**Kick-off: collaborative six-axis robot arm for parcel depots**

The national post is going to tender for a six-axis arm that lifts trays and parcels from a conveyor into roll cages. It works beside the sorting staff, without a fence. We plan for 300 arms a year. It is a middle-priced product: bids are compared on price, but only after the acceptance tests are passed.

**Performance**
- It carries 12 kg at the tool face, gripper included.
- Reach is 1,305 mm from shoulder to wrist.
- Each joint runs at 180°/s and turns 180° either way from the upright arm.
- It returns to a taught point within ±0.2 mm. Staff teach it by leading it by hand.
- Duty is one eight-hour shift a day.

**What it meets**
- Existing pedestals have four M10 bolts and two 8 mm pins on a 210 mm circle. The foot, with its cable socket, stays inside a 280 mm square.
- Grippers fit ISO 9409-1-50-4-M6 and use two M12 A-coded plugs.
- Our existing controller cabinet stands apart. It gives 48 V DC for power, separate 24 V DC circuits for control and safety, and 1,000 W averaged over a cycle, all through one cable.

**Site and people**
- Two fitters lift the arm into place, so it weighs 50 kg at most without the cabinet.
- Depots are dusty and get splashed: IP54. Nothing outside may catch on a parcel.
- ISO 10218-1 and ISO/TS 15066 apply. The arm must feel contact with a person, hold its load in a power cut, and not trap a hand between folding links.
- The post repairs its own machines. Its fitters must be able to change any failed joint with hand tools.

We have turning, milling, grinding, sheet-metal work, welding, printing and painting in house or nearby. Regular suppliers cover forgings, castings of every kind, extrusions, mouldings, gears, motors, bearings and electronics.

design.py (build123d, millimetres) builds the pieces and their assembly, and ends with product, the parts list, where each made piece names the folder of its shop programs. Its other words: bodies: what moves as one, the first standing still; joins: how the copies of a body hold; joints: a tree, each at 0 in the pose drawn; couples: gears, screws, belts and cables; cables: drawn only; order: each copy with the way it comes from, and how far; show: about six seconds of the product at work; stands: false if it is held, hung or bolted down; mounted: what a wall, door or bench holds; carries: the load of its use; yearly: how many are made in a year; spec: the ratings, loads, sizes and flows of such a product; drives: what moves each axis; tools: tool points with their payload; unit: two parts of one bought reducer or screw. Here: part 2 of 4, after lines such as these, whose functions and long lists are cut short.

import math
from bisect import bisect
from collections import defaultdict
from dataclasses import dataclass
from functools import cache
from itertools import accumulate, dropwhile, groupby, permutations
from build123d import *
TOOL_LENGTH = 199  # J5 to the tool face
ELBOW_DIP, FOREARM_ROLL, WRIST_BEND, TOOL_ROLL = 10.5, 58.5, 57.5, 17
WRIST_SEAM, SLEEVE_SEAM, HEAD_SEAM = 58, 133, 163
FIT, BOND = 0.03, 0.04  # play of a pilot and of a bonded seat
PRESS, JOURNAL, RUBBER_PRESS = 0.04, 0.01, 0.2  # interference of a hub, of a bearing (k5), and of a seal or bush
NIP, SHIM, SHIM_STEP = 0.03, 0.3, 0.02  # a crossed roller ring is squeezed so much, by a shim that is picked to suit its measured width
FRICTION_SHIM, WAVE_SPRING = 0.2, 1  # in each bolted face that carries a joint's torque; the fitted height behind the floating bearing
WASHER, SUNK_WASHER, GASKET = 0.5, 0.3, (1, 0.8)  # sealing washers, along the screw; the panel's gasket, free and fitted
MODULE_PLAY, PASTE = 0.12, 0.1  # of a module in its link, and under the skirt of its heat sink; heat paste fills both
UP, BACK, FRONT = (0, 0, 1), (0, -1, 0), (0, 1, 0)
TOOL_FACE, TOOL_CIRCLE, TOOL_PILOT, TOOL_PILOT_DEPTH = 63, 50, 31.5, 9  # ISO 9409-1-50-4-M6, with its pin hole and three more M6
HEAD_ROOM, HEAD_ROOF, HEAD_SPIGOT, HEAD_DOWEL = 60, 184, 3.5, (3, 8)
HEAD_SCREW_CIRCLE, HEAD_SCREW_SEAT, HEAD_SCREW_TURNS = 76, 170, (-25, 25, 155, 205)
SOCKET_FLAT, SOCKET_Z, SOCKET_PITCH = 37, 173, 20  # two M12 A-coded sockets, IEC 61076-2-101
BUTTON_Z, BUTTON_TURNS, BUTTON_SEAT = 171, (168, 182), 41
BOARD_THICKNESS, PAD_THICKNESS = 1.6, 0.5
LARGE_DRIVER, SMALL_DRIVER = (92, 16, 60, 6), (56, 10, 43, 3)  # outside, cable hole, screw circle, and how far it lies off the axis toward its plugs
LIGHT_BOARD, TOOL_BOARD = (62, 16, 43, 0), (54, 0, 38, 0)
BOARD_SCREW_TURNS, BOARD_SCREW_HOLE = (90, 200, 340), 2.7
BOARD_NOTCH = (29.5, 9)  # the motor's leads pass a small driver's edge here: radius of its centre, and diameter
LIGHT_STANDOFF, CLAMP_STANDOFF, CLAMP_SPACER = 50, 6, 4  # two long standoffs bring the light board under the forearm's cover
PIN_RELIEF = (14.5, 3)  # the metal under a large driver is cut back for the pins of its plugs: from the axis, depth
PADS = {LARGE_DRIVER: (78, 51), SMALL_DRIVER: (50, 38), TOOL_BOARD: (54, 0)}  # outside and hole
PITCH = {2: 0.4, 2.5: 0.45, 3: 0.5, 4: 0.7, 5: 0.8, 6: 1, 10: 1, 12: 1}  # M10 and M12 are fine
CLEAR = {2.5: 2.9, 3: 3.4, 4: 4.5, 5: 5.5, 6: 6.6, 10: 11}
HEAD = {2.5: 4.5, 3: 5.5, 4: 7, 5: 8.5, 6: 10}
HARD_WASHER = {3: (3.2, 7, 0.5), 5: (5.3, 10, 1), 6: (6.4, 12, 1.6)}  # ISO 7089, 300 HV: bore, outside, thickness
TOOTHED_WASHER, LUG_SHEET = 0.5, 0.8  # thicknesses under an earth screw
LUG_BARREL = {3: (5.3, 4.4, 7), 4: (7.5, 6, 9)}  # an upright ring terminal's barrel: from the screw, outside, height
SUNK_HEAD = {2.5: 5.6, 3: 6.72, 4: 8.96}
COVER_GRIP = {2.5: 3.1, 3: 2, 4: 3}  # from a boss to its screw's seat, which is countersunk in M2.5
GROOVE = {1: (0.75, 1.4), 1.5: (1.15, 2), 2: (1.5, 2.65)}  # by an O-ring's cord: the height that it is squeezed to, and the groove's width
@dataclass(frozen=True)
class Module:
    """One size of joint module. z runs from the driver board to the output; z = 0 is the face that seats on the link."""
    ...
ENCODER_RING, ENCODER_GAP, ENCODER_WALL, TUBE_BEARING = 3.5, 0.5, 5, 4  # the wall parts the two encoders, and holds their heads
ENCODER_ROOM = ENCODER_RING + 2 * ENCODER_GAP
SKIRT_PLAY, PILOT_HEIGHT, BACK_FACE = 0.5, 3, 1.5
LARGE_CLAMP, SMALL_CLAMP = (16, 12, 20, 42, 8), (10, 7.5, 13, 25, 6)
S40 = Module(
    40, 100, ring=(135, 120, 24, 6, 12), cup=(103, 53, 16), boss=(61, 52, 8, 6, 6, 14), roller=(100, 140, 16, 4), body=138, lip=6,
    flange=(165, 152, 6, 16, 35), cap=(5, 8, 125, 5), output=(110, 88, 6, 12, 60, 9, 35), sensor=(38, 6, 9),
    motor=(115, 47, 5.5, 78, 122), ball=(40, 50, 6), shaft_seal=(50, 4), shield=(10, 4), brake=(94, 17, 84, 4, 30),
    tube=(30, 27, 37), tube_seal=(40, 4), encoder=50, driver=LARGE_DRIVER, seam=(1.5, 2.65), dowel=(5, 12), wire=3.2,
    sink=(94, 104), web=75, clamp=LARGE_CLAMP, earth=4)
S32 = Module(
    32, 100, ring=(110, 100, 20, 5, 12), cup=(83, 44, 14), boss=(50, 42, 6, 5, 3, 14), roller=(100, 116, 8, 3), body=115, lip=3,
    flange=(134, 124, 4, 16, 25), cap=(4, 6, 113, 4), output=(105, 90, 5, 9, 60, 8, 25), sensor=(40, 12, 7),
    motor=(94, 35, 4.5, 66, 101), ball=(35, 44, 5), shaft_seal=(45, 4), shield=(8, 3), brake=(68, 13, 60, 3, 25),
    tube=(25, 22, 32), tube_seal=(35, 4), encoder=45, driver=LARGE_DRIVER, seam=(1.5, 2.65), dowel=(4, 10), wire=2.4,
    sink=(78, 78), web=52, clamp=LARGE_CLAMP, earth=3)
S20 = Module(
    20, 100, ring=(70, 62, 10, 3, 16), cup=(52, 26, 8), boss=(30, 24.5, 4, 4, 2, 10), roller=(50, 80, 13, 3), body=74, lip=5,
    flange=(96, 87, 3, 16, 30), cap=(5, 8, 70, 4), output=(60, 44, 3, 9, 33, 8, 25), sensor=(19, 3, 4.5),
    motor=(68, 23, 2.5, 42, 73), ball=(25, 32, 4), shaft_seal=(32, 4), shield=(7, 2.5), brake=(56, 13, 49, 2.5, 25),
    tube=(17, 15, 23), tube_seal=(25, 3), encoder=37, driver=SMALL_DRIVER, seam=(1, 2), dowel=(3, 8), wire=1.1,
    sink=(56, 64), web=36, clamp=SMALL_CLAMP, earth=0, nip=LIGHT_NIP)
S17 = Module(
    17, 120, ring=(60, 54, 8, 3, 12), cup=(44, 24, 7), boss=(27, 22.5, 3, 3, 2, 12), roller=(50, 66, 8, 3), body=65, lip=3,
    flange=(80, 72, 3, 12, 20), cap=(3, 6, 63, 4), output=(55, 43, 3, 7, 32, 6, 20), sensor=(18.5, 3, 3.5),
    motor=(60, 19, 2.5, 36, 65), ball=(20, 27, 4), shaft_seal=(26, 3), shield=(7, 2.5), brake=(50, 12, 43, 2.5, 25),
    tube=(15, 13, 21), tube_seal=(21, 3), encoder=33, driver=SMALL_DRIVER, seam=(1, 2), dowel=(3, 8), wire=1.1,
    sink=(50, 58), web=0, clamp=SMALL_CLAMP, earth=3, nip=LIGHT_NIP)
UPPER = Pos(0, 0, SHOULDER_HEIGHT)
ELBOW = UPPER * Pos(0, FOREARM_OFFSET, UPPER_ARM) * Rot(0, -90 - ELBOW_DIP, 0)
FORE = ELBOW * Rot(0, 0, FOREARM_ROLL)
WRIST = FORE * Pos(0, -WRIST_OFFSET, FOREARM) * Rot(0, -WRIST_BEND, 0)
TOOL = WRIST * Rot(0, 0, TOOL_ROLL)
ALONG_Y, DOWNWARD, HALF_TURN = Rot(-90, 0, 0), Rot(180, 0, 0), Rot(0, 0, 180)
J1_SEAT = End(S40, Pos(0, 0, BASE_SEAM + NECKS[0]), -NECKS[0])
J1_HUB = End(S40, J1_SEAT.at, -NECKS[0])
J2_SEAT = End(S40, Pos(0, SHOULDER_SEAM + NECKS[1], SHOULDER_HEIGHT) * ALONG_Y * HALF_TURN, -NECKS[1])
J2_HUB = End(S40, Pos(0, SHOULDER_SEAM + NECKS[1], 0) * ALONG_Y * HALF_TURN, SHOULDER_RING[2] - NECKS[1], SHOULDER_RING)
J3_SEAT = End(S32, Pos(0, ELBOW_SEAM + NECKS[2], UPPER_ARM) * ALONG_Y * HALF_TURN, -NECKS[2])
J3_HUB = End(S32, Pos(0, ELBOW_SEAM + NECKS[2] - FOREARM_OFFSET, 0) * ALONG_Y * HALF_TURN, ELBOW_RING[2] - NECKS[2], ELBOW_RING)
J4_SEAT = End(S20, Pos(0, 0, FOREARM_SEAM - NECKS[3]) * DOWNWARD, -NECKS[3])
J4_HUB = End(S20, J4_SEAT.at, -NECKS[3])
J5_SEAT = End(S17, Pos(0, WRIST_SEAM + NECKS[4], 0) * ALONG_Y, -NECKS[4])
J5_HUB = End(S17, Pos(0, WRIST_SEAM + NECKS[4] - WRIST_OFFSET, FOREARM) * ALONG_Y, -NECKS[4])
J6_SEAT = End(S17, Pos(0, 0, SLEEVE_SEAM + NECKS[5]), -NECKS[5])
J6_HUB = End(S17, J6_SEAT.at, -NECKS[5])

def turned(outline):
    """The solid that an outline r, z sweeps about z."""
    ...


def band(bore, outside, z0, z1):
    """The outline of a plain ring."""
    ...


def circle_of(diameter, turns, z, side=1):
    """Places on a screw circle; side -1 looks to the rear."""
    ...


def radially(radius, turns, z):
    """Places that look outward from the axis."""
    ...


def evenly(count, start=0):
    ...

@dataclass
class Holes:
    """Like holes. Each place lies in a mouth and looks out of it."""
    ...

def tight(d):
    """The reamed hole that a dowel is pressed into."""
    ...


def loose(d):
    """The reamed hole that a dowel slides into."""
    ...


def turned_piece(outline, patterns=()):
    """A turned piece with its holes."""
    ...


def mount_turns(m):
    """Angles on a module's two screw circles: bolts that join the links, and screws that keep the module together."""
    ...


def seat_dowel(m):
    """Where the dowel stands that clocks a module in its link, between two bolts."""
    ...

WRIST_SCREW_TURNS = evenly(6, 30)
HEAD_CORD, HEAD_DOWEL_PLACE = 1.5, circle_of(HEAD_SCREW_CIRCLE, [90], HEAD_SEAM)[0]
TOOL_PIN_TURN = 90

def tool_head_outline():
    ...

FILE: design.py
SOCKET_PLACES = [Pos(side * SOCKET_PITCH / 2, -SOCKET_FLAT, SOCKET_Z) * Rot(90, 0, 0) for side in (1, -1)]
HEAD_SCREW_PLACES, HEAD_NOTCH = circle_of(HEAD_SCREW_CIRCLE, HEAD_SCREW_TURNS, HEAD_SCREW_SEAT), 6
BUTTON_PLACES = radially(BUTTON_SEAT, BUTTON_TURNS, BUTTON_Z)


def tool_head_holes():
    """From the tool face, from behind, for the sockets, and for the two teach buttons."""
    pin, *screws = circle_of(TOOL_CIRCLE, evenly(8, TOOL_PIN_TURN), TOOL_LENGTH)
    return ([Holes(screws, 6, 9, "tap", blind=True), Holes([pin], 6, 9, "ream", blind=True),
             Holes(HEAD_SCREW_PLACES, CLEAR[3], HEAD_SCREW_SEAT - HEAD_SEAM)],
            [Holes(circle_of(TOOL_BOARD[2], BOARD_SCREW_TURNS, HEAD_ROOF, -1), 2.5, 4.6, "tap", blind=True),
             Holes([HEAD_DOWEL_PLACE * DOWNWARD], loose(HEAD_DOWEL[0]), HEAD_DOWEL[1] / 2 + 0.5, "ream", blind=True)],
            [Holes(SOCKET_PLACES, 12, 13, "tap")],
            [Holes([p * Pos(0, 0, 4) for p in BUTTON_PLACES], 8, 4, "flat"), Holes(BUTTON_PLACES, 5, 12, "tap")])


@cache
def make_tool_head():
    with BuildPart() as part:
        add(turned(tool_head_outline()))
        with Locations((0, -SOCKET_FLAT, SOCKET_Z)):
            Box(60, 10, 40, align=(Align.CENTER, Align.MAX, Align.CENTER), mode=Mode.SUBTRACT)
        for place in HEAD_SCREW_PLACES:
            with BuildSketch(Plane(place)):
                SlotCenterPoint((5, 0), (0, 0), HEAD_NOTCH)
            extrude(amount=TOOL_LENGTH - HEAD_SCREW_SEAT, mode=Mode.SUBTRACT)
        for holes in (h for side in tool_head_holes() for h in side):
            add(holes.cutters(), mode=Mode.SUBTRACT)
    return part.part


@cache
def make_tool_socket():
    """M12 panel socket, A-coded, eight poles."""
    with BuildPart() as part:
        add(turned([(0, -9), (6, -9, 0.5), (6, 0), (6.8, 0), (6.8, 12, 0.6), (5.4, 12), (5.4, 4), (4.1, 4), (4.1, 11), (0, 11)]))
        with BuildSketch():
            RegularPolygon(7, 6, major_radius=False)
        extrude(amount=3.5)
        with Locations((0, 0, 11)), PolarLocations(2.7, 8):
            Cylinder(0.5, 8, mode=Mode.SUBTRACT)
    return part.part


@cache
def make_teach_button():
    return turned_piece([(0, -10), (2.5, -10, 0.4), (2.5, 0), (3.6, 0), (3.6, 3.5, 0.4), (2.2, 3.5), (2.2, 5.5, 0.5), (0, 5.5)])


# ================================================================ made pieces of a joint module
GEAR_PILOT, GAUGE_LEAD_HOLE, SEAT_CORD = 3, 5, 1  # the gauge lead's contacts pass its hole
CLAMP_PLATE, CLAMP_CUP, CLAMP_BUSH = 2, 5, (5, 4)  # thicknesses; the bush's free and squeezed
CLAMP_TURNS, EARTH_TURN = BOARD_SCREW_TURNS[1:], 110
SHIELD_SCREW_TURNS, BRAKE_SCREW_TURNS, BRAKE_REGISTER = evenly(3), evenly(3, 60), (1.25, 1.5)  # register: width and depth of the brake's rebate
LEAD_TURN, GAUGE_LEAD_TURN, THIN_LEAD = 280, 22.5, 1.2
HEAD_TURNS, HEAD_SLOT, HEAD_THICKNESS, SET_SCREW = (255, 219), 8, 2, (2, 4)  # read heads: of the motor's encoder, and of the output's


def ring_turns(m):
    return evenly(m.ring[4], 180 / m.ring[4])


def boss_turns(m):
    """The flexspline's screws carry the peak torque even at a friction of 0.15. The gauge's lead rises between two of their heads."""
    return evenly(m.boss[5], GAUGE_LEAD_TURN + 180 / m.boss[5])


def outer_race(bore, outside):
    """Diameter of a shoulder that touches only a ball bearing's outer ring."""
    return round(bore + 0.7 * (outside - bore), 1)


def inner_race(bore, outside):
    """Diameter of a shoulder that touches only its inner ring."""
    return round(bore + 0.3 * (outside - bore), 1)


def seam_groove(m):
    """For the PTFE band that the next link's skirt slides on: root diameter, z of its middle, and width."""
    return m.flange[0] - 2 * m.seam[0], m.roller[3] + m.roller[2] / 2 - 1, m.seam[1]


def seat_step(m):
    """For the O-ring between flange and link, close outside the bolts' holes so that it lies well inside the link's face: diameter and height."""
    return round(m.flange[1] + CLEAR[m.flange[2]] + 1.1, 1), GROOVE[SEAT_CORD][0]


def seat_ring_bore(m):
    """The ring is stretched 2 percent on its step, so that the largest within ISO 3601 still clings."""
    return round(seat_step(m)[0] / 1.02)


def gear_room(m):
    """Radius of the gear housing's bore, which passes the heads of the ring gear's screws."""
    return (m.ring[1] + HEAD[m.ring[3]]) / 2 + 0.35


def gear_housing_outline(m):
    """A pot between ring gear and crossed roller bearing, with the flange that seats on the link. Both faces of the ring gear are set in flange sealant."""
    face, body, flange = m.ring_z + m.ring[2], (m.body - MODULE_PLAY) / 2, m.flange[0] / 2
    room, (step, height) = gear_room(m), seat_step(m)
    return [(m.ring[0] / 2, face - GEAR_PILOT, 0.3), (body, face - GEAR_PILOT, 0.5), (body, 0), (step / 2, 0), (step / 2, height),
            (flange, height, 0.2), (flange, m.front_z + 1, 0.8),
            (m.roller[1] / 2, m.front_z + 1, 0.5), (m.roller[1] / 2, m.roller[3] - SHIM), (room, m.roller[3] - SHIM), (room, face + m.lip),
            (m.cup[0] / 2 + 1, face + m.lip), (m.cup[0] / 2 + 1, face, 0.5), (m.ring[0] / 2, face)]


def gear_housing_holes(m):
    """From the rear: the flange's and the ring gear's. Size 20's flange lies too deep for a tap, and is tapped from the front."""
    (bolts, keepers), d, top = mount_turns(m), m.flange[2], m.front_z + 1
    return [Holes(circle_of(m.flange[1], bolts, 0, -1), CLEAR[d], top),
            Holes(circle_of(m.flange[1], keepers, top), d, 3 * d, "tap", blind=True) if m is S20 else Holes(circle_of(m.flange[1], keepers, 0, -1), d, top, "tap"),
            Holes([seat_dowel(m) * DOWNWARD], tight(m.dowel[0]), m.dowel[1] / 2, "ream", blind=True),
            Holes(circle_of(m.ring[1], ring_turns(m), m.ring_z + m.ring[2], -1), CLEAR[m.ring[3]], m.lip)]


@cache
def make_gear_housing(m):
    root, z, width = seam_groove(m)
    with BuildPart() as part:
        add(turned_piece(gear_housing_outline(m), gear_housing_holes(m)))
        add(turned(band(root, root + 10, z - width / 2, z + width / 2)), mode=Mode.SUBTRACT)
    return part.part


def motor_housing_outline(m):
    """The stator's pot. Its front wall holds the shaft seal and the floating bearing, and takes the ring gear's screws. Its collar lies in both rings of the link."""
    stator, _, turns, _, outside = m.motor
    body, rear, bore = (m.body - MODULE_PLAY) / 2, m.brake_z + 1, (stator + BOND) / 2
    seal_z, step_z, race = m.ring_z - m.shaft_seal[1], m.wall_z - turns - 0.5, outer_race(*m.ball[:2]) / 2
    collar = min(m.ring_z - ring_thread(m) - 6, -m.web)
    waist = [(outside / 2, rear, 0.3), (outside / 2, collar - 1), (body, collar)] if outside < m.body - 2 else [(body, rear, 0.3)]
    return [(bore, rear, 0.3), *waist, (body, m.ring_z + GEAR_PILOT, 0.3), (m.ring[0] / 2, m.ring_z + GEAR_PILOT, 0.3), (m.ring[0] / 2, m.ring_z),
            (m.shaft_seal[0] / 2, m.ring_z, 0.5), (m.shaft_seal[0] / 2, seal_z), (race, seal_z), (race, seal_z - 1), (m.ball[1] / 2, seal_z - 1),
            (m.ball[1] / 2, m.wall_z, 0.3), (stator / 2 - 2.5, m.wall_z), (stator / 2 - 2.5, step_z), (bore, step_z)]


def ring_screw(m):
    return stock_length(m.lip + m.ring[2] + 1.4 * m.ring[3])


def ring_thread(m):
    return ring_screw(m) - m.lip - m.ring[2] + 1.5 * PITCH[m.ring[3]]


def stock_length(least):
    """No 10 is stocked: at the bench it is taken for an 8 or a 12."""
    return min(length for length in (6, 8, 12, 16, 20, 25, 30, 35, 40) if length >= least)


def shield_screw_z(m):
    return m.shield_z - m.shield[0] / 2 + 1


def shield_screw_radius(m):
    """Where the countersunk heads lie, just under the housing's round face."""
    return (m.motor[4] if m.motor[4] < m.body - 2 else m.body) / 2 - 0.3


def motor_housing_holes(m):
    """In the front face, and radial: the end shield's, and in the smallest size those of the wrist's six screws."""
    r, d = shield_screw_radius(m), m.shield[1]
    radial = [Holes(radially(r, SHIELD_SCREW_TURNS, shield_screw_z(m)), CLEAR[d], 5, sink=SUNK_HEAD[d], above=0.5)]
    if m is S17:
        radial.append(Holes(radially(m.body / 2, WRIST_SCREW_TURNS, shield_screw_z(m)), CLEAR[3], 4))
    return [Holes(circle_of(m.ring[1], ring_turns(m), m.ring_z), m.ring[3], ring_thread(m), "tap", blind=True)], radial


@cache
def make_motor_housing(m):
    return turned_piece(motor_housing_outline(m), sum(motor_housing_holes(m), []))


def end_shield_outline(m):
    """It holds the fixed bearing: the outer ring is bonded, between a lip in front and the brake's spigot behind."""
    spigot, rim, seat, race = m.motor[0] / 2, shield_screw_radius(m), (m.ball[1] + BOND) / 2, outer_race(*m.ball[:2]) / 2
    lip_z = m.fixed_z + m.ball[2]
    return [(seat, m.brake_z, 0.3), (rim, m.brake_z, 0.2), (rim, m.brake_z + 1), (spigot, m.brake_z + 1), (spigot, m.shield_z, 0.3),
            (race, m.shield_z), (race, lip_z), (seat, lip_z)]


def shield_screw(m):
    return stock_length(shield_screw_radius(m) - m.motor[0] / 2 + 1.3 * m.shield[1])


def lead_hole(m):
    """Radius at which the motor's leads leave through the end shield, and the hole's diameter."""
    return (m.brake[0] + m.motor[0]) / 4 - 0.5, {40: 8, 32: 6}.get(m.size, 3.5)


def lead_notch(m):
    """Width of the notch from that hole to the rim. The wires go in by it one by one, with their plug on."""
    return {40: 4, 32: 2.5}.get(m.size, 1.5)


def end_shield_holes(m):
    r, d, z = m.motor[0] / 2, m.shield[1], shield_screw_z(m)
    radial = [Holes(radially(r, SHIELD_SCREW_TURNS, z), d, shield_screw(m) - shield_screw_radius(m) + r + 1.5 * PITCH[d], "tap", blind=True, above=0.1)]
    if m is S17:
        radial.append(Holes(radially(r, WRIST_SCREW_TURNS, z), 3, 7.5, "tap", blind=True, above=0.1))
    return [Holes(circle_of(m.brake[2], BRAKE_SCREW_TURNS, m.brake_z, -1), m.brake[3], m.shield[0], "tap"),
            Holes(circle_of(2 * lead_hole(m)[0], [LEAD_TURN], m.brake_z, -1), lead_hole(m)[1], m.shield[0])], radial

@cache
def make_end_shield(m):
    with BuildPart() as part:
        add(turned_piece(end_shield_outline(m), sum(end_shield_holes(m), [])))
        with BuildSketch(Plane.XY.offset(m.brake_z)):
            with PolarLocations(lead_hole(m)[0], 1, LEAD_TURN):
                Rectangle(m.motor[0] / 2, lead_notch(m), align=(Align.MIN, Align.CENTER))
        extrude(amount=m.shield[0], mode=Mode.SUBTRACT)
    return part.part


def rotor_bore(m):
    return m.ball[0] + (4 if m is S40 else 3)


def rotor_span(m):
    return m.shield_z + m.motor[2] - 0.5, m.wall_z - m.motor[2] + 0.5


def rotor_shaft_outline(m, stock=0):
    """From the rear: encoder ring, brake hub, fixed bearing, rotor against a collar, floating bearing and seal, wave generator. With stock for grinding."""
    ring, end, journal = ((m.ball[0] + size) / 2 + stock for size in (-1 - FIT, -1 + PRESS, JOURNAL))
    bore, rear, front = m.tube[0] / 2 + (1 if m.size > 20 else 0.5), m.encoder_z - ENCODER_GAP - ENCODER_RING, m.ring_z + 1 + m.cup[2]
    seat, collar, shoulder = (rotor_bore(m) - BOND) / 2, rotor_span(m)[1], m.fixed_z + m.ball[2]
    return [(bore, rear), (ring, rear, 0.4 + stock), (ring, m.encoder_z - ENCODER_GAP), (end, m.encoder_z),
            (end, m.fixed_z), (journal, m.fixed_z + 0.5), (journal, shoulder), (seat, shoulder, 0.3),
            (seat, collar), (seat + 1.5, collar), (seat + 1.5, collar + 1.5), (seat, collar + 1.5), (seat, m.wall_z), (journal, m.wall_z),
            (journal, m.ring_z + 0.5), (end, m.ring_z + 1), (end, front, 0.4 + stock), (bore, front)]


@cache
def make_rotor_shaft(m):
    return turned_piece(rotor_shaft_outline(m))


def torque_sensor_outline(m):
    """A hub on the flexspline and a rim in the crossed roller bearing, with four spokes between them."""
    rim, seat, bore, web, front = m.sensor[0], m.roller[0] / 2, m.tube[0] / 2 + 0.5, m.boss[4] - 1, m.front_z - FRICTION_SHIM
    hollow, face, shoulder = [(rim, web), (rim, 1)] if web > 1 else [], m.boss[4] + FRICTION_SHIM, m.roller[3] + m.nip[0] - SHIM
    return [(bore, face), ((m.boss[0] + FIT) / 2, face), ((m.boss[0] + FIT) / 2, web, 0.3), *hollow, (m.output[0] / 2, 1, 0.3),
            (m.output[0] / 2, shoulder), (seat, shoulder), (seat, front, 0.3), (rim, front, 0.3), (rim, m.web_z), (bore, m.web_z)]


def sensor_windows(m):
    """Middle radius of the four windows, and the angle between the centres of a window's round ends."""
    rim, width, spoke = m.sensor
    r = rim - 0.3 - width / 2
    return r, round(90 - 2 * math.degrees(math.asin((width + spoke) / 2 / r)))


def torque_sensor_holes(m):
    (bolts, keepers), d, front = mount_turns(m), m.output[2], m.front_z - FRICTION_SHIM
    deep = front - 1 > 4 * d
    return [Holes(circle_of(m.output[1], bolts + keepers[1:], front), d, 3 * d if deep else front - 1, "tap", blind=deep),
            Holes(circle_of(m.boss[1], boss_turns(m), m.web_z), CLEAR[m.boss[3]], m.web_z - m.boss[4] + 1)]


@cache
def make_torque_sensor(m):
    r, sweep = sensor_windows(m)
    with BuildPart() as part:
        add(turned_piece(torque_sensor_outline(m), torque_sensor_holes(m)))
        with BuildSketch(Plane.XY.offset(m.web_z)):
            for turn in evenly(4, 45):
                SlotArc(Edge.make_circle(r, start_angle=turn - sweep / 2, end_angle=turn + sweep / 2), m.sensor[1])
        extrude(amount=-m.web_z, mode=Mode.SUBTRACT)
    return part.part


def tube_front(m):
    return m.output_z + PILOT_HEIGHT


def tube_seat_z(m):
    return m.front_z + m.output[3] / 2 - 0.5


def output_flange_outline(m):
    """It clamps the bearing's inner ring, runs in the output seal, holds the centre tube and pilots the next link."""
    spigot, pilot, tube, top = m.sensor[0] - FIT / 2, (m.output[4] - FIT) / 2, (m.tube[0] + BOND) / 2, tube_front(m)
    return [(spigot - 2, m.front_z - 1.5), (spigot, m.front_z - 1.5, 0.4), (spigot, m.front_z), (m.output[0] / 2, m.front_z, 0.3),
            (m.output[0] / 2, m.output_z - FRICTION_SHIM, 0.6), (pilot, m.output_z - FRICTION_SHIM), (pilot, top, 0.6), (tube + 1.5, top), (tube + 1.5, top - 1.5),
            (tube, top - 1.5, 0.3), (tube, tube_seat_z(m)), (spigot - 2, tube_seat_z(m))]


def gauge_lead_radius(m):
    return (m.tube[0] + 3 + m.output[4]) / 4


def earth_place(m):
    return circle_of(2 * gauge_lead_radius(m) - 1, [EARTH_TURN], tube_front(m))[0] * Rot(0, 0, 90)


def output_flange_holes(m):
    """In its face; and in its pilot those for the harness clamp, the earth stud and the gauge's lead."""
    (bolts, keepers), (_, circle, d, *_) = mount_turns(m), m.output
    face, pilot = m.output_z - FRICTION_SHIM, tube_front(m) - tube_seat_z(m)
    return [Holes(circle_of(circle, bolts + keepers[1:], face), CLEAR[d], face - m.front_z),
            Holes(circle_of(circle, keepers[1:], face), HEAD[d] + 0.5, d + 0.5 - FRICTION_SHIM, "flat"),
            Holes(circle_of(circle, keepers[:1], face), tight(m.dowel[0]), face - m.front_z, "ream"),
            Holes(circle_of(m.clamp[3], CLAMP_TURNS, tube_front(m)), 2.5, pilot, "tap"),
            *[Holes([earth_place(m)], m.earth, pilot, "tap")] * bool(m.earth),
            Holes(circle_of(2 * gauge_lead_radius(m), [GAUGE_LEAD_TURN], tube_front(m)), GAUGE_LEAD_HOLE, pilot)]


@cache
def make_output_flange(m):
    return turned_piece(output_flange_outline(m), output_flange_holes(m))


def bearing_cap_outline(m):
    """It clamps the bearing's outer ring and holds the output seal."""
    rim, height, seal, width = m.cap
    z, spigot, outside = m.front_z, (m.roller[1] - FIT) / 2, m.flange[0] / 2 - 0.25
    return [(seal / 2 - 1.5, z - NIP), (spigot, z - NIP, 0.3), (spigot, z + 1), (outside, z + 1), (outside, z + rim, 0.5), (seal / 2 + 1.5, z + rim),
            (seal / 2 + 1.5, z + height, 0.3), (seal / 2, z + height, 0.4), (seal / 2, z + height - width), (seal / 2 - 1.5, z + height - width)]


def bearing_cap_holes(m):
    return [Holes(circle_of(m.flange[1], sum(mount_turns(m), []), m.front_z + m.cap[0]), CLEAR[m.flange[2]], m.cap[0] - 1)]


@cache
def make_bearing_cap(m):
    return turned_piece(bearing_cap_outline(m), bearing_cap_holes(m))


def seal_track(m):
    """Where the tube seal lies, from and to."""
    z = m.ring_z + 1 + m.cup[2]
    return z, z + m.tube_seal[1]


def centre_tube_outline(m, stock=0):
    """It turns with the output, guards the harness from the motor's shaft, and carries the output encoder's ring.
    It is hardened, and the tube seal's track plunge-ground to Ra 0.4. With stock for grinding."""
    r, bore, top, rear = m.tube[0] / 2, m.tube[1] / 2, tube_front(m), m.rear_z + ENCODER_GAP
    return [(bore, rear, 0.3), (r + stock, rear, 0.3 + stock), (r + stock, top - 1.5), (r + 1.2, top - 1.5), (r + 1.2, top), (bore, top)]


@cache
def make_centre_tube(m):
    return turned_piece(centre_tube_outline(m))


def clamp_blank(clamp, circle, thickness):
    """An eye for the harness, and two arms that reach a screw circle."""
    _, hole, eye, _, width = clamp
    with BuildPart() as part:
        with BuildSketch():
            Circle(eye / 2)
            with PolarLocations(circle / 4, 2, CLAMP_TURNS[0], CLAMP_TURNS[1] - CLAMP_TURNS[0], endpoint=True):
                SlotCenterToCenter(circle / 2, width)
            Circle(hole / 2, mode=Mode.SUBTRACT)
        extrude(amount=thickness)
    return part.part


def clamp_holes(clamp):
    """The cup's pocket, and the holes for its screws."""
    return [Holes([DOWNWARD], clamp[0], CLAMP_BUSH[1], "flat"), Holes(circle_of(clamp[3], CLAMP_TURNS, 0, -1), CLEAR[2.5], CLAMP_CUP)]


@cache
def make_clamp_cup(clamp):
    """Two screws draw it down on a plate or bracket, and the bush in its pocket then swells on to the wires. One holds the harness at each end of a joint."""
    with BuildPart() as part:
        add(clamp_blank(clamp, clamp[3], CLAMP_CUP))
        for holes in clamp_holes(clamp):
            add(holes.cutters(), mode=Mode.SUBTRACT)
    return part.part


@cache
def make_clamp_plate(clamp):
    """It bridges the centre tube's mouth."""
    with BuildPart() as part:
        add(clamp_blank(clamp, clamp[3], CLAMP_PLATE))
        with Locations(circle_of(clamp[3], CLAMP_TURNS, CLAMP_PLATE)):
            Hole(CLEAR[2.5] / 2)
    return part.part


def bracket_threads(clamp):
    return Holes(circle_of(clamp[3], CLAMP_TURNS, CLAMP_PLATE), 2.5, CLAMP_PLATE, "tap")


@cache
def make_clamp_bracket(clamp, driver):
    """It stands on two of the driver's screws, and keeps the wires off the board's edge."""
    with BuildPart() as part:
        add(clamp_blank(clamp, driver[2], CLAMP_PLATE))
        add(bracket_threads(clamp).cutters(), mode=Mode.SUBTRACT)
        with Locations(circle_of(driver[2], CLAMP_TURNS, CLAMP_PLATE)):
            Hole(CLEAR[2.5] / 2)
    return part.part


def encoder_housing_outline(m):
    """It is centred on the brake. It takes the driver's heat, and its skirt leads that past the brake into the end shield.
    Its wall holds the centre tube's bearing, between the rooms of the two encoder rings."""
    (outside, skirt), brake = (d / 2 for d in m.sink), m.brake[0] / 2
    room, race = m.encoder / 2 + ENCODER_GAP, outer_race(m.tube[0], m.tube[2]) / 2
    front, rear, seat = m.encoder_z - ENCODER_ROOM, m.rear_z + ENCODER_ROOM, (m.tube[2] + BOND) / 2
    register, rim, hem = brake - BRAKE_REGISTER[0] + FIT / 2, m.encoder_z + BRAKE_REGISTER[1] - 0.2, m.brake_z - PASTE
    step = [(outside, m.encoder_z - 6), (skirt, m.encoder_z - 6, 0.3)] if skirt > outside else []
    return [(room, m.rear_z, 0.3), (outside, m.rear_z, 0.3), *step, (skirt, hem, 0.2), (brake + 0.25, hem, 0.3), (brake + 0.25, rim), (register, rim, 0.3), (register, m.encoder_z),
            (room, m.encoder_z, 0.3), (room, front), (race, front), (race, rear + TUBE_BEARING), (seat, rear + TUBE_BEARING), (seat, rear, 0.3), (room, rear)]


def lead_slot(m):
    """The motor's leads lie in a slot in that skirt: the frame of its floor, and the radius of its round end's centre."""
    return circle_of(0, [LEAD_TURN], m.encoder_z - 6.5)[0], m.brake[0] / 2 - 2 + HEAD_SLOT / 2


def head_frames(m):
    """The floors of the slots that the read heads lie in: x runs outward, z looks at the ring. The slots are open, so the leads lie in with their plug on."""
    front, rear = m.encoder_z - ENCODER_ROOM - HEAD_THICKNESS, m.rear_z + ENCODER_ROOM + HEAD_THICKNESS
    return circle_of(0, HEAD_TURNS[:1], front) + circle_of(0, HEAD_TURNS[1:], rear, -1)


def head_radii(m):
    """Of the centre of a read head's round end, which stops in its slot, and of its screw."""
    return m.tube[2] / 2 + 1.5 + HEAD_SLOT / 2, m.encoder / 2 + 4.5


def brake_screw_z(m):
    """Where the heads of the brake's screws lie in the encoder housing."""
    return m.shield_z - 2 - m.brake[4]


def encoder_housing_holes(m):
    """All from the rear: for the read heads, the brake's screws and the driver."""
    _, _, circle, d, _ = m.brake
    length, screw = m.encoder_z - m.rear_z, head_radii(m)[1]
    mouths = (circle_of(2 * screw, HEAD_TURNS[:1], m.rear_z, -1), [head_frames(m)[1] * Pos(screw, 0)])
    return [*(Holes(mouth, 2.5, length - ENCODER_ROOM - HEAD_THICKNESS, "tap") for mouth in mouths),
            Holes(circle_of(circle, BRAKE_SCREW_TURNS, m.rear_z, -1), CLEAR[d], length),
            Holes(circle_of(circle, BRAKE_SCREW_TURNS, m.rear_z, -1), HEAD[d] + 0.5, brake_screw_z(m) - m.rear_z, "flat"),
            Holes(circle_of(m.driver[2], BOARD_SCREW_TURNS, m.rear_z, -1), 2.5, 5, "tap", blind=True)]


@cache
def make_encoder_housing(m):
    outside = m.sink[1]
    with BuildPart() as part:
        add(turned_piece(encoder_housing_outline(m), encoder_housing_holes(m)))
        for frame, end in [*((frame, head_radii(m)[0]) for frame in head_frames(m)), lead_slot(m)]:
            with BuildSketch(Plane(frame)):
                SlotCenterPoint((outside / 2 + HEAD_SLOT, 0), (end, 0), HEAD_SLOT)
            extrude(amount=m.brake_z - m.rear_z, mode=Mode.SUBTRACT)
        if m.driver == LARGE_DRIVER:
            with Locations((0, -PIN_RELIEF[0], m.rear_z)):
                Box(outside, outside, PIN_RELIEF[1], align=(Align.CENTER, Align.MAX, Align.MIN), mode=Mode.SUBTRACT)
    return part.part


def round_sheet(sizes, thickness):
    """A round board or pad, with a hole for the harness and three for screws."""
    outside, hole, circle, shift = sizes
    with BuildPart() as part:
        with BuildSketch():
            with Locations((0, -shift)):
                Circle(outside / 2)
            if hole:
                Circle(hole / 2, mode=Mode.SUBTRACT)
            with Locations(circle_of(circle, BOARD_SCREW_TURNS, 0)):
                Circle(BOARD_SCREW_HOLE / 2, mode=Mode.SUBTRACT)
        extrude(amount=thickness)
    return part.part


@cache
def make_board(sizes):
    with BuildPart() as part:
        add(round_sheet(sizes, BOARD_THICKNESS))
        if sizes == SMALL_DRIVER:
            with PolarLocations(BOARD_NOTCH[0], 1, 180 - LEAD_TURN):
                Hole(BOARD_NOTCH[1] / 2)
    return part.part


@cache
def make_thermal_pad(sizes):
    """It leaves the output encoder's ring free, and the pins of a large driver's plugs."""
    with BuildPart() as part:
        add(round_sheet((*PADS[sizes], sizes[2], 0), PAD_THICKNESS))
        if sizes == LARGE_DRIVER:
            split(bisect_by=Plane.XZ.offset(PIN_RELIEF[0]), keep=Keep.BOTTOM)
    return part.part


# ================================================================ bought parts of a joint module
@cache
def make_ring_gear(m):
    outside, circle, width, d, _ = m.ring
    return turned_piece(band(m.cup[0] + 0.2, outside, m.ring_z, m.ring_z + width),
                        [Holes(circle_of(circle, ring_turns(m), m.ring_z + width), CLEAR[d], width)])


CUP_WALL = 0.8


def flexspline_holes(m):
    return Holes(circle_of(m.boss[1], boss_turns(m), m.boss[4]), m.boss[3], m.boss[2], "tap")


@cache
def make_flexspline(m):
    """The large-bore kind, whose boss is tapped."""
    r, boss, bore, back = m.cup[0] / 2, m.boss[0] / 2, m.tube[0] / 2 + 0.5, m.boss[4] - m.boss[2]
    return turned_piece([(bore, back), (r - CUP_WALL, back, 1), (r - CUP_WALL, m.ring_z + 0.5), (r, m.ring_z + 0.5), (r, back + CUP_WALL, 1.4),
                         (boss, back + CUP_WALL), (boss, m.boss[4], 0.3), (bore, m.boss[4])],
                        [flexspline_holes(m)])


@cache
def make_friction_shim(m):
    """Diamond-coated on both faces: with a friction of 0.5 the boss's screws carry three times the peak torque or more."""
    return turned_piece(band(m.tube[0] + 1, m.boss[0], 0, FRICTION_SHIM), [Holes(circle_of(m.boss[1], boss_turns(m), FRICTION_SHIM), m.boss[3] + 0.2, FRICTION_SHIM)])


def link_shim_sizes(m):
    return 2 * m.sensor[0] + 0.1, m.roller[0] - 0.2


@cache
def make_link_shim(m):
    """The same kind, on both faces of the output flange. The link's bolts squeeze the bearing's inner ring first, and the rest of their preload bears on it."""
    holes = Holes(circle_of(m.output[1], sum(mount_turns(m), []), 0), m.output[2] + 0.2, FRICTION_SHIM)
    return turned_piece(band(*link_shim_sizes(m), -FRICTION_SHIM, 0), [holes])


def shim_sizes(m):
    """Bore and outside of the shims behind the crossed roller's inner and outer ring."""
    return (m.roller[0] + 0.1, m.output[0]), (round(2 * gear_room(m), 1), m.roller[1] - 0.1)


@cache
def make_shim(bore, outside):
    return turned_piece(band(bore, outside, -SHIM, 0))


@cache
def make_wave_generator(m):
    """The cam with its thin bearing. Its hub has a seat for the seal that runs on the centre tube."""
    r, bore, z0, z1 = m.cup[0] / 2 - CUP_WALL - 0.05, (m.ball[0] - 1) / 2, m.ring_z + 1, m.ring_z + 1 + m.cup[2]
    seat, top = m.tube_seal[0] / 2, z1 + m.tube_seal[1]
    return turned_piece([(bore, z0, 0.3), (r, z0, 0.3), (r, z1, 0.3), (r - 1.5, z1), (r - 1.5, z1 - 1), (0.78 * r, z1 - 1), (0.78 * r, z1),
                         (seat + 2.5, z1), (seat + 2.5, top, 0.3), (seat, top, 0.3), (seat, z1), (bore, z1)])


@cache
def make_stator(m):
    outside, length, turns, rotor, _ = m.motor
    r, bore, z1 = outside / 2, rotor / 2 + 0.6, m.wall_z - 0.5
    z0 = z1 - length
    return turned_piece([(bore, z0 + turns), (bore + 1.5, z0 + turns), (bore + 1.5, z0, 1), (r - 3.5, z0, 1.5), (r - 3.5, z0 + turns), (r, z0 + turns),
                         (r, z1 - turns), (r - 3.5, z1 - turns), (r - 3.5, z1, 1.5), (bore + 1.5, z1, 1), (bore + 1.5, z1 - turns), (bore, z1 - turns)])


@cache
def make_rotor(m):
    return turned_piece(band(rotor_bore(m), m.motor[3], *rotor_span(m)))


@cache
def make_inner_ring(bore, outside, width, share=0.32):
    r, race = (bore + share * (outside - bore)) / 2, width / 2
    return turned_piece([(bore / 2, 0, 0.3), (r, 0), (r, race - 0.9), (r - 0.5, race - 0.4), (r - 0.5, race + 0.4), (r, race + 0.9), (r, width), (bore / 2, width, 0.3)])


@cache
def make_outer_ring(bore, outside, width, share=0.32):
    """With the balls or rollers, and the seals."""
    r, race = (bore + share * (outside - bore)) / 2 + 0.05, outer_race(bore, outside) / 2 - 0.1
    return turned_piece([(r, 0.3), (race, 0.3), (race, 0), (outside / 2, 0, 0.3), (outside / 2, width, 0.3), (race, width), (race, width - 0.3), (r, width - 0.3),
                         (r, width / 2 + 0.88), (r - 0.5, width / 2 + 0.38), (r - 0.5, width / 2 - 0.38), (r, width / 2 - 0.88)])


@cache
def make_lip_seal(shaft, outside, width):
    """Its lip presses 0.15 on the shaft."""
    r, case = shaft / 2, (outside + RUBBER_PRESS) / 2
    return turned_piece([(r + 0.5, 0), (case, 0, 0.3), (case, width), (r + 0.6, width), (r + 0.6, 1.8), (r - 0.15, 1), (r - 0.15, 0.7)])


@cache
def make_o_ring(bore, cord):
    with BuildPart() as part:
        Torus((bore + cord) / 2, cord / 2)
    return part.part


@cache
def make_wave_spring(m):
    return turned_piece(band(outer_race(*m.ball[:2]), m.ball[1] - 0.3, 0, WAVE_SPRING))


@cache
def make_seam_band(m):
    """Scarf-cut, and free in its groove: only its own spring lays it on the skirt, at 0.05 N a mm or less."""
    skirt, width = m.flange[0] + SKIRT_PLAY, m.seam[1] - 0.15
    return turned_piece(band(skirt - 2 * m.seam[0], skirt, -width / 2, width / 2))


@cache
def make_brake_body(m):
    """Coil, springs, armature and pressure plate, with a spigot for the end shield and a rebate for the encoder housing."""
    outside, length, circle, d, _ = m.brake
    r, bore, disc, z = outside / 2, m.ball[0] / 2 + 4, circle / 2 - d / 2 - 1.2, m.encoder_z
    (rebate, depth), spigot, race = BRAKE_REGISTER, m.ball[1] / 2, outer_race(*m.ball[:2]) / 2
    return turned_piece([(bore, z), (r - rebate, z, 0.3), (r - rebate, z + depth), (r, z + depth), (r, z + 4.5), (r - 0.6, z + 4.5), (r - 0.6, z + 6.5), (r, z + 6.5),
                         (r, z + length), (spigot, z + length), (spigot, m.fixed_z, 0.3), (race, m.fixed_z), (race, z + 6), (bore, z + 6), (bore, z + 4.5),
                         (disc, z + 4.5), (disc, z + 1.5), (bore, z + 1.5)],
                        [Holes(circle_of(circle, BRAKE_SCREW_TURNS, z, -1), CLEAR[d], length)])


@cache
def make_brake_disc(m):
    """The disc floats on the splines of its hub. The hub is pressed home on the fixed bearing's inner ring, and keeps that on its shoulder."""
    bore, hub, r, z = (m.ball[0] - 1) / 2, m.ball[0] / 2 + 2.5, m.brake[2] / 2 - m.brake[3] / 2 - 1.7, m.encoder_z
    sleeve = inner_race(*m.ball[:2]) / 2
    return turned_piece([(bore, z - ENCODER_GAP), (hub, z - ENCODER_GAP), (hub, z + 1.65), (r, z + 1.65), (r, z + 4.35), (hub, z + 4.35), (hub, z + 5),
                         (sleeve, z + 5), (sleeve, m.fixed_z), (bore, m.fixed_z, 0.3)])


def ring_thread_hole(m, bore):
    return Holes(radially(m.encoder / 2, [0], ENCODER_RING / 2), SET_SCREW[0], (m.encoder - bore) / 2 + 0.1, above=0.1)


@cache
def make_encoder_ring(m, bore, boss=0):
    """A steel hub with a set screw, and the magnetic track on its face at z = 0. The output's has a boss, which stops on the tube bearing."""
    stop = [(bore / 2, -ENCODER_GAP, 0.2), (boss / 2, -ENCODER_GAP), (boss / 2, 0)] if boss else [(bore / 2, 0)]
    return turned_piece([*stop, (m.encoder / 2, 0), (m.encoder / 2, ENCODER_RING), (bore / 2, ENCODER_RING, 0.2)], [ring_thread_hole(m, bore)])


def motor_ring(m):
    return m, m.ball[0] - 1


def output_ring(m):
    return m, m.tube[0] + FIT, inner_race(*m.tube[::2])


@cache
def make_read_head(m):
    """A tongue that is screwed to the floor of its slot, and reads the ring's face."""
    end, screw = head_radii(m)
    with BuildPart() as part:
        with BuildSketch():
            SlotCenterPoint(((end + screw) / 2, 0), (end, 0), HEAD_SLOT - 0.1)
        extrude(amount=HEAD_THICKNESS)
        add(Holes([Pos(screw, 0, HEAD_THICKNESS)], CLEAR[2.5], HEAD_THICKNESS, sink=SUNK_HEAD[2.5]).cutters(), mode=Mode.SUBTRACT)
    return part.part


@cache
def make_lead_bush(hole, bore, length):
    """A slit sleeve that is closed round leads, and keeps them off the edges of their hole."""
    return turned_piece(band(bore, hole + RUBBER_PRESS, -length, 0))


def motor_bush(m):
    return lead_hole(m)[1], lead_hole(m)[1] - 0.8, m.shield[0]


def gauge_bush(m):
    return GAUGE_LEAD_HOLE, THIN_LEAD, tube_front(m) - tube_seat_z(m)


@cache
def make_gauge_foil(m):
    """Two separate bridges of strain gauges on the spokes, each with its amplifier."""
    r, width = sensor_windows(m)[0], m.sensor[1]
    return turned_piece(band(2 * r - width + 0.5, 2 * r + width - 0.5, 0, 0.4))


# ================================================================ fasteners
def key_socket(top, across, depth):
    with BuildPart() as part:
        with BuildSketch(Plane.XY.offset(top)):
            RegularPolygon(across / 2, 6, major_radius=False)
        extrude(amount=-depth)
    return part.part


@cache
def make_screw(d, length):
    """ISO 4762."""
    with BuildPart() as part:
        add(turned([(0, -length), (d / 2, -length, 0.12 * d), (d / 2, 0), (HEAD[d] / 2, 0), (HEAD[d] / 2, d, 0.09 * d), (0, d)]))
        add(key_socket(d, {2.5: 2, 3: 2.5, 4: 3, 5: 4, 6: 5}[d], 0.55 * d), mode=Mode.SUBTRACT)
    return part.part


@cache
def make_sunk_screw(d, length):
    """ISO 10642."""
    with BuildPart() as part:
        add(turned([(0, -length), (d / 2, -length, 0.1 * d), (d / 2, (d - SUNK_HEAD[d]) / 2), (SUNK_HEAD[d] / 2, 0), (0, 0)]))
        add(key_socket(0, {2.5: 1.5, 3: 2, 4: 2.5}[d], 0.44 * d), mode=Mode.SUBTRACT)
    return part.part


@cache
def make_set_screw(d, length):
    """ISO 4026."""
    with BuildPart() as part:
        add(turned([(0, -length), (d / 2, -length, 0.25 * d), (d / 2, 0, 0.1 * d), (0, 0)]))
        add(key_socket(0, 0.9, 1.5), mode=Mode.SUBTRACT)
    return part.part


@cache
def make_sealing_washer(d):
    return turned_piece(band(d, HEAD[d], -WASHER, 0))


@cache
def make_sunk_washer(d):
    """A cone that seals under a countersunk head."""
    head, hole = SUNK_HEAD[d] / 2, CLEAR[d] / 2
    return turned_piece([(head, 0), (head + SUNK_WASHER, 0), (hole, hole - head - SUNK_WASHER), (hole, hole - head)])


@cache
def make_dowel(d, length):
    """ISO 2338."""
    return turned_piece([(0, 0), (d / 2, 0, 0.1 * d), (d / 2, length, 0.1 * d), (0, length)])


@cache
def make_standoff(length):
    """Hexagonal, M2.5 male and female."""
    with BuildPart() as part:
        with BuildSketch():
            RegularPolygon(2, 6, major_radius=False)
        extrude(amount=length)
        add(turned([(0, -6), (1.25, -6, 0.3), (1.25, 0), (0, 0)]))
        add(standoff_thread(length).cutters(), mode=Mode.SUBTRACT)
    return part.part


def standoff_thread(length):
    return Holes([Pos(0, 0, length)], 2.5, min(7, length - 1.5))


@cache
def make_washer(bore, outside, thickness):
    """Also a spacer, and a clamp's bush at its free length."""
    return turned_piece(band(bore, outside, 0, thickness))


def toothed_washer(d):
    return d + 0.3, 2 * d, TOOTHED_WASHER


@cache
def make_earth_lug(d):
    """A ring terminal whose barrel is bent upright. The earth wire loops through it."""
    at, barrel, height = LUG_BARREL[d]
    with BuildPart() as part:
        with BuildSketch():
            Circle(d)
            Rectangle(at, barrel - 1, align=(Align.MIN, Align.CENTER))
            Circle(d / 2 + 0.15, mode=Mode.SUBTRACT)
        extrude(amount=LUG_SHEET)
        with Locations((at, 0)):
            Cylinder(barrel / 2, height, align=(Align.CENTER, Align.CENTER, Align.MIN))
    return part.part


# ================================================================ joints
@dataclass(frozen=True, eq=False)
class Joint:
    name: str
    module: Module
    at: Location
    out: Location
    stator: str
    output: str
    rated: float
    peak: float
    bundle: float
    angle: float = 0
    reverse: bool = False  # the stator rides in the outer link

    @property
    def rotor(self):
        return f"{self.name} rotor"


J1 = Joint("J1", S40, J1_SEAT.at, J1_HUB.at, "base", "shoulder", 345, 738, 9.2)
J2 = Joint("J2", S40, J2_SEAT.at, UPPER * J2_HUB.at, "shoulder", "upper arm", 345, 738, 8)
J3 = Joint("J3", S32, UPPER * J3_SEAT.at, ELBOW * J3_HUB.at, "upper arm", "elbow", 178, 433, 6.2, -90 - ELBOW_DIP)
J4 = Joint("J4", S20, FORE * J4_SEAT.at, ELBOW * J4_HUB.at, "forearm", "elbow", 50, 107, 6.2, FOREARM_ROLL, reverse=True)
J5 = Joint("J5", S17, WRIST * J5_SEAT.at, FORE * J5_HUB.at, "wrist", "forearm", 46, 70, 5.4, WRIST_BEND, reverse=True)
J6 = Joint("J6", S17, WRIST * J6_SEAT.at, TOOL * J6_HUB.at, "wrist", "tool", 46, 70, 4, TOOL_ROLL)
JOINTS, SPEED, PAYLOAD = (J1, J2, J3, J4, J5, J6), 180, 12
RANGE = 180  # each way from the zero, at which the arm stands straight up

# ================================================================ copies, joins and the order of assembly
PLACES, BODIES, JOINS, PIECES, UNITS = defaultdict(list), defaultdict(list), [], {}, {}
HERE = Location()


def listed(vector):
    return [round(v, 4) for v in vector]


def way(frame, direction=UP):
    """A direction of a frame, in the product's."""
    return listed(((frame * Pos(*direction)).position - frame.position).normalized())


def copies(piece, body, *places):
    """Enters copies of a piece on a body, and gives their names."""
    names = [f"{piece}-{len(PLACES[piece]) + k + 1}" for k in range(len(places))]
    PLACES[piece] += places
    BODIES[body] += names
    return names


def join(names, other, kind):
    JOINS.extend([name, other[0], kind] for name in names)


def put(names, frame=None, direction=UP, travel=0):
    return {"put": names, "from": way(frame, direction), "travel": travel} if frame else {"put": names}


def group(name, steps, frame, direction, travel):
    """What is built aside, and then goes on as one."""
    return [{"group": name, "steps": steps}, put([f"@{name}"], frame, direction, travel)]


def put_along(piece, body, places, travel):
    """Copies that go in along their own axes; one step for each way that they come from."""
    steps = {}
    for name, place in zip(copies(piece, body, *places), places):
        steps.setdefault(tuple(way(place)), put([], place, UP, travel))["put"].append(name)
    return list(steps.values())


# Every screw has a patch that locks and seals its thread, and the sealing washers are captive on theirs
def screws(d, length, body, places, sunk=False, travel=60, stainless=False):
    """Screws whose heads bear at the places: of grade 12.9, or stainless where they only shut the skin."""
    piece = f"{'Countersunk screw' if sunk else 'Screw'} M{d}x{length}{' A2' * stainless}"
    PIECES[piece] = {"bought": f"{'ISO10642' if sunk else 'ISO4762'} M{d}x{length}", "finish": "stainless steel" if stainless else "blackened steel"}
    return put_along(piece, body, places, travel)


def set_screw(body, ring, shaft):
    """It goes through an encoder's ring on to a shaft of that diameter."""
    piece = "Set screw M{}x{}".format(*SET_SCREW)
    PIECES[piece] = {"bought": "ISO4026 M{}x{}".format(*SET_SCREW), "finish": "blackened steel"}
    return put_along(piece, body, [ring * radially(shaft / 2 + SET_SCREW[1], [0], ENCODER_RING / 2)[0]], 40)


def sealed_screws(d, length, body, seats, sunk=False):
    """Screws through the skin, each on a sealing washer."""
    washer, places = f"{'Countersunk' if sunk else 'Flat'} sealing washer M{d}", [seat * Pos(0, 0, 0 if sunk else WASHER) for seat in seats]
    PIECES[washer] = {"bought": f"nylon {washer[0].lower()}{washer[1:]}", "grams": 0.02, "material": "PA6", "finish": "white plastic"}
    return put_along(washer, body, places, 60) + screws(d, length, body, places, sunk, stainless=True)


def dowels(size, body, *places):
    piece = "Dowel {}x{}".format(*size)
    PIECES[piece] = {"bought": "ISO2338 {}x{}".format(*size)}
    return copies(piece, body, *places)


def bearing(name, inner, outer, place):
    """Both rings of a bearing, each on its body."""
    return copies(f"{name} inner ring", inner, place) + copies(f"{name} outer ring", outer, place)


DOWN, REAR = (0, 0, -1), Rot(0, 180, 0)

def board_steps(board, pad, body, face):
    """A board on its thermal pad; the face looks away from the metal that takes its heat."""
    return [put(copies(pad, body, face), face, UP, 10), put(copies(board, body, face * Pos(0, 0, PAD_THICKNESS)), face, UP, 10)]


def board_places(sizes, face, rise=0):
    return [face * p for p in circle_of(sizes[2], BOARD_SCREW_TURNS, PAD_THICKNESS + BOARD_THICKNESS + rise)]


def driver_face(j):
    return j.at * Pos(0, 0, j.module.rear_z) * REAR


def bracket_height(j):
    return CLAMP_STANDOFF if j is J4 else CLAMP_SPACER


LIGHT_RISE = CLAMP_STANDOFF + CLAMP_PLATE + 2 * LIGHT_STANDOFF  # over J4's driver


def clamp_size(j):
    return "Large" if j.module.clamp == LARGE_CLAMP else "Small"


def clamp_steps(j, body, face, screw):
    """A bush round the harness, and the cup that squeezes it on a plate's face."""
    places = [face * p for p in circle_of(j.module.clamp[3], CLAMP_TURNS, CLAMP_CUP)]
    return [put(copies(f"{clamp_size(j)} clamp bush {j.bundle:g}", body, face), face, UP, 10), put(copies(f"{clamp_size(j)} clamp cup", body, face), face, UP, 10), *screws(2.5, screw, body, places)]


def driver_fixing(j):
    """The driver's three screws, two of them with the rear harness clamp; at J4 they are the standoffs of the light board."""
    m, face, rise = j.module, driver_face(j), bracket_height(j)
    (free, *feet), bracket = board_places(m.driver, face), face * Pos(0, 0, PAD_THICKNESS + BOARD_THICKNESS + rise)
    on_board = lambda piece, *places: put(copies(piece, j.stator, *places), face, UP, 10)
    steps = [on_board(f"Standoff {rise}" if j is J4 else "Spacer", *feet), on_board(f"{clamp_size(j)} clamp bracket", bracket),
             *clamp_steps(j, j.stator, bracket * Pos(0, 0, CLAMP_PLATE), 8)]
    if j is not J4:
        return [*screws(2.5, 6, j.stator, [free]), *steps, *screws(2.5, 12, j.stator, board_places(m.driver, face, rise + CLAMP_PLATE)[1:])]
    return [*steps, on_board(f"Standoff {rise + CLAMP_PLATE}", free),
            *(on_board("Standoff", *board_places(m.driver, face, LIGHT_RISE - tier * LIGHT_STANDOFF)) for tier in (2, 1)),
            on_board("Light board", face * Pos(0, 0, PAD_THICKNESS + BOARD_THICKNESS + LIGHT_RISE)),
            *screws(2.5, 6, j.stator, board_places(m.driver, face, LIGHT_RISE + BOARD_THICKNESS))]


def earth_stud(d, body, place):
    """A toothed washer on bare metal, the lug, and a screw that does nothing else."""
    lug = place * Pos(0, 0, TOOTHED_WASHER)
    return [*put_along(f"Toothed washer M{d}", body, [place], 10), *put_along(f"Earth lug M{d}", body, [lug], 10), *screws(d, 2 * d, body, [lug * Pos(0, 0, LUG_SHEET)])]


def module_steps(j):
    """A joint module, built on the bench from its motor outward."""
    m, at, out = j.module, j.at, j.out
    bolts, keepers = mount_turns(m)
    own = lambda piece, body, place: copies(f"{piece} {m.size}", body, place)
    on = lambda frame, places: [frame * place for place in places]
    long = round(m.output_z - m.rear_z) + 10

    shaft, magnets = own("Rotor shaft", j.rotor, at), own("Rotor", j.rotor, at)
    front = bearing(f"Rotor bearing {m.size}", j.rotor, j.stator, at * Pos(0, 0, m.wall_z))
    rear = bearing(f"Rotor bearing {m.size}", j.rotor, j.stator, at * Pos(0, 0, m.fixed_z))
    housing, stator = own("Motor housing", j.stator, at), own("Stator", j.stator, at)
    shaft_seal = own("Shaft seal", j.stator, at * Pos(0, 0, m.ring_z - m.shaft_seal[1]))
    disc, ring_place = own("Brake disc", j.rotor, at), at * Pos(0, 0, m.encoder_z - ENCODER_GAP - ENCODER_RING)
    shield, lead_bush = own("End shield", j.stator, at), own("Motor lead bush", j.stator, at * end_shield_holes(m)[0][1].places[0])
    generator, cup = own("Wave generator", j.rotor, at), own("Flexspline", j.output, out)
    tube_seal = own("Tube seal", j.rotor, at * Pos(0, 0, seal_track(m)[1]) * DOWNWARD)
    steps = [
        put(housing), put(stator, at, DOWN, 60), put(shaft_seal, at, UP, 10),
        put(own("Wave spring", j.stator, at * Pos(0, 0, m.wall_z + m.ball[2])), at, DOWN, 70),
        *group(f"{j.name} shaft", [put(shaft), put(magnets, at, DOWN, 80), put(front, at, UP, 40)], at, DOWN, 90),
        put(shield, at, DOWN, 45), put(lead_bush, at, DOWN, 15), put(rear, at, DOWN, 40),
        *screws(m.shield[1], shield_screw(m), j.stator, on(at, radially(shield_screw_radius(m), SHIELD_SCREW_TURNS, shield_screw_z(m))), sunk=True),
        put(own("Brake", j.stator, at) + disc, at, DOWN, 30),
        put(own("Motor encoder ring", j.rotor, ring_place), at, DOWN, 10), *set_screw(j.rotor, ring_place, m.ball[0] - 1 - FIT),
        put(generator, at, UP, 30), put(tube_seal, at, UP, 10), put(own("Ring gear", j.stator, at) + cup, at, UP, 30),
        put(gear_housing := own("Gear housing", j.stator, at), at, UP, 50),
        *screws(m.ring[3], ring_screw(m), j.stator, on(at, circle_of(m.ring[1], ring_turns(m), m.ring_z + m.ring[2] + m.lip)))]

    sensor, foil = own("Torque sensor", j.output, out), own("Gauge foil", j.output, out * Pos(0, 0, m.web_z))
    roller = bearing(f"Crossed roller {m.size}", j.output, j.stator, at * Pos(0, 0, m.roller[3]))
    flange, tube = own("Output flange", j.output, out), own("Centre tube", j.output, out)
    dowel = dowels(m.dowel, j.output, out * circle_of(m.output[1], keepers[:1], m.output_z - m.dowel[1] / 2)[0])
    seat_pin = dowels(m.dowel, j.stator, at * seat_dowel(m) * Pos(0, 0, -m.dowel[1] / 2))
    gauge_sleeve = own("Gauge lead bush", j.output, out * output_flange_holes(m)[-1].places[0])
    cap, seal = own("Bearing cap", j.stator, at), own("Output seal", j.stator, at * Pos(0, 0, m.front_z + m.cap[1] - m.cap[3]))
    d, sunk = m.output[2], m.output[2] + 0.5
    steps += [
        put(own("Friction shim", j.output, out * Pos(0, 0, m.boss[4])), at, UP, 30), put(own("Outer shim", j.stator, at * Pos(0, 0, m.roller[3])), at, UP, 30),
        *group(f"{j.name} sensor", [put(sensor), put(own("Inner shim", j.output, out * Pos(0, 0, m.roller[3])), at, UP, 25), put(foil, at, UP, 15),
                                    put(roller, at, UP, 25)], at, UP, 30),
        *screws(m.boss[3], stock_length(m.web_z - m.boss[4] + m.boss[2]), j.output, on(out, circle_of(m.boss[1], boss_turns(m), m.web_z))),
        put(own("Link shim", j.output, out * Pos(0, 0, m.front_z)), at, UP, 10),
        *group(f"{j.name} output", [put(flange), put(tube, at, UP, long), put(dowel + gauge_sleeve, at, UP, 15)], at, UP, long),
        *screws(d, stock_length(m.output[3] - sunk + 1.3 * d), j.output, on(out, circle_of(m.output[1], keepers[1:], m.output_z - sunk))),
        *group(f"{j.name} cap", [put(cap), put(seal, at, UP, 10)], at, UP, 25),
        *screws(m.flange[2], stock_length(m.cap[0] + 1.5 * m.flange[2]), j.stator, on(at, circle_of(m.flange[1], keepers, m.front_z + m.cap[0]))),
        put(own("Link shim", j.output, out * Pos(0, 0, m.output_z)), at, UP, 15),
        {"put": own("Seam band", j.stator, at * Pos(0, 0, seam_groove(m)[1])), "in_place": "wound"}, put(seat_pin, at, DOWN, 15),
        put(own("Seat O-ring", j.stator, at * Pos(0, 0, seat_step(m)[1] / 2)), at, DOWN, long)]

    encoder_housing, wall = own("Encoder housing", j.stator, at), m.rear_z + ENCODER_ROOM
    tube_bearing = bearing(f"Tube bearing {m.size}", j.output, j.stator, at * Pos(0, 0, wall))
    encoders = [put(encoder_housing), put(tube_bearing, at, DOWN, 20)]
    for frame in on(at, head_frames(m)):
        encoders += [put(own("Read head", j.stator, frame), frame, UP, 12), *screws(2.5, 6, j.stator, [frame * Pos(head_radii(m)[1], 0, HEAD_THICKNESS)], sunk=True)]
    ring_place = at * circle_of(0, HEAD_TURNS[1:], wall - ENCODER_GAP, -1)[0]  # its set screw is reached along the head's slot
    size, face = "Large" if m.driver == LARGE_DRIVER else "Small", driver_face(j)
    steps += [
        *group(f"{j.name} encoders", encoders, at, DOWN, 35),
        *screws(m.brake[3], m.brake[4], j.stator, on(at, circle_of(m.brake[2], BRAKE_SCREW_TURNS, brake_screw_z(m), -1))),
        put(own("Output encoder ring", j.output, ring_place), at, DOWN, 10), *set_screw(j.output, ring_place, m.tube[0]),
        *board_steps(f"{size} driver board", f"{size} thermal pad", j.stator, face), *driver_fixing(j)]

    for parts, other, kind in ((magnets, shaft, "glue"), (stator, housing, "glue"), (foil, sensor, "glue"), (rear[1:], shield, "glue"),
                               (tube_bearing[1:], encoder_housing, "glue"), (tube, flange, "glue"),
                               (disc + generator + front[:1] + rear[:1], shaft, "press"), (shaft_seal, housing, "press"), (seal, cap, "press"),
                               (tube_seal, generator, "press"), (dowel + gauge_sleeve, flange, "press"), (lead_bush, shield, "press"),
                               (seat_pin, gear_housing, "press")):
        join(parts, other, kind)
    UNITS[j] = {"motor": stator + magnets, "gear": generator + cup}
    return steps


def mount_steps(j):
    """A module goes into its link from the joint's face, and is bolted there."""
    m = j.module
    places = [j.at * p for p in circle_of(m.flange[1], mount_turns(m)[0], m.front_z + m.cap[0])]
    return [*group(f"{j.name} module", module_steps(j), j.at, UP, 40 - round(m.board_z) + LIGHT_RISE * (j is J4)), *screws(m.flange[2], m.flange[4], j.stator, places)]


def link_bolts(j):
    """From inside a link into a module's output, on hard washers; then the front harness clamp and the earth stud."""
    m, d = j.module, j.module.output[2]
    seats, pilot = [j.out * p for p in circle_of(m.output[1], mount_turns(m)[0], m.output_z + m.output[5])], j.out * Pos(0, 0, tube_front(m))
    PIECES[f"Hard washer M{d}"] = {"bought": f"ISO7089 M{d}", "finish": "blackened steel"}
    return [*put_along(f"Hard washer M{d}", j.output, seats, 10), *screws(d, m.output[6], j.output, [seat * Pos(0, 0, HARD_WASHER[d][2]) for seat in seats], travel=250),
            put(copies(f"{clamp_size(j)} clamp plate", j.output, pilot), j.out, UP, 20), *clamp_steps(j, j.output, pilot * Pos(0, 0, CLAMP_PLATE), 12),
            *(earth_stud(m.earth, j.output, j.out * earth_place(m)) if m.earth else ())]


def ringed(piece, ring, body, frame, j):
    """A link with the coloured ring that is bonded on its skirt."""
    link, hoop = copies(piece, body, frame), copies(ring, body, j.out)
    join(hoop, link, "glue")
    return group(body, [put(link), put(hoop, j.out, DOWN, 30)], j.out, UP, 50)


def cover_steps(piece, cover, body, frame):
    shell, seal = copies(piece, body, frame), copies(f"{piece} seal", body, frame)
    join(seal, shell, "glue")
    # The strip is cut from the roll and stuck round the edge
    steps = group(piece.lower(), [put(shell), {"put": seal, "in_place": "wound"}], frame * Rot(0, 0, cover.turn), cover.off or cover.way, 60)
    for d, length in ((4, 12), (3, 8), (2.5, 8)):
        places = [frame * at * Pos(0, 0, COVER_GRIP[d]) for size, at, _ in cover.bosses() if size == d]
        steps += sealed_screws(d, length, body, places, sunk=d < 3) if places else []
    return steps
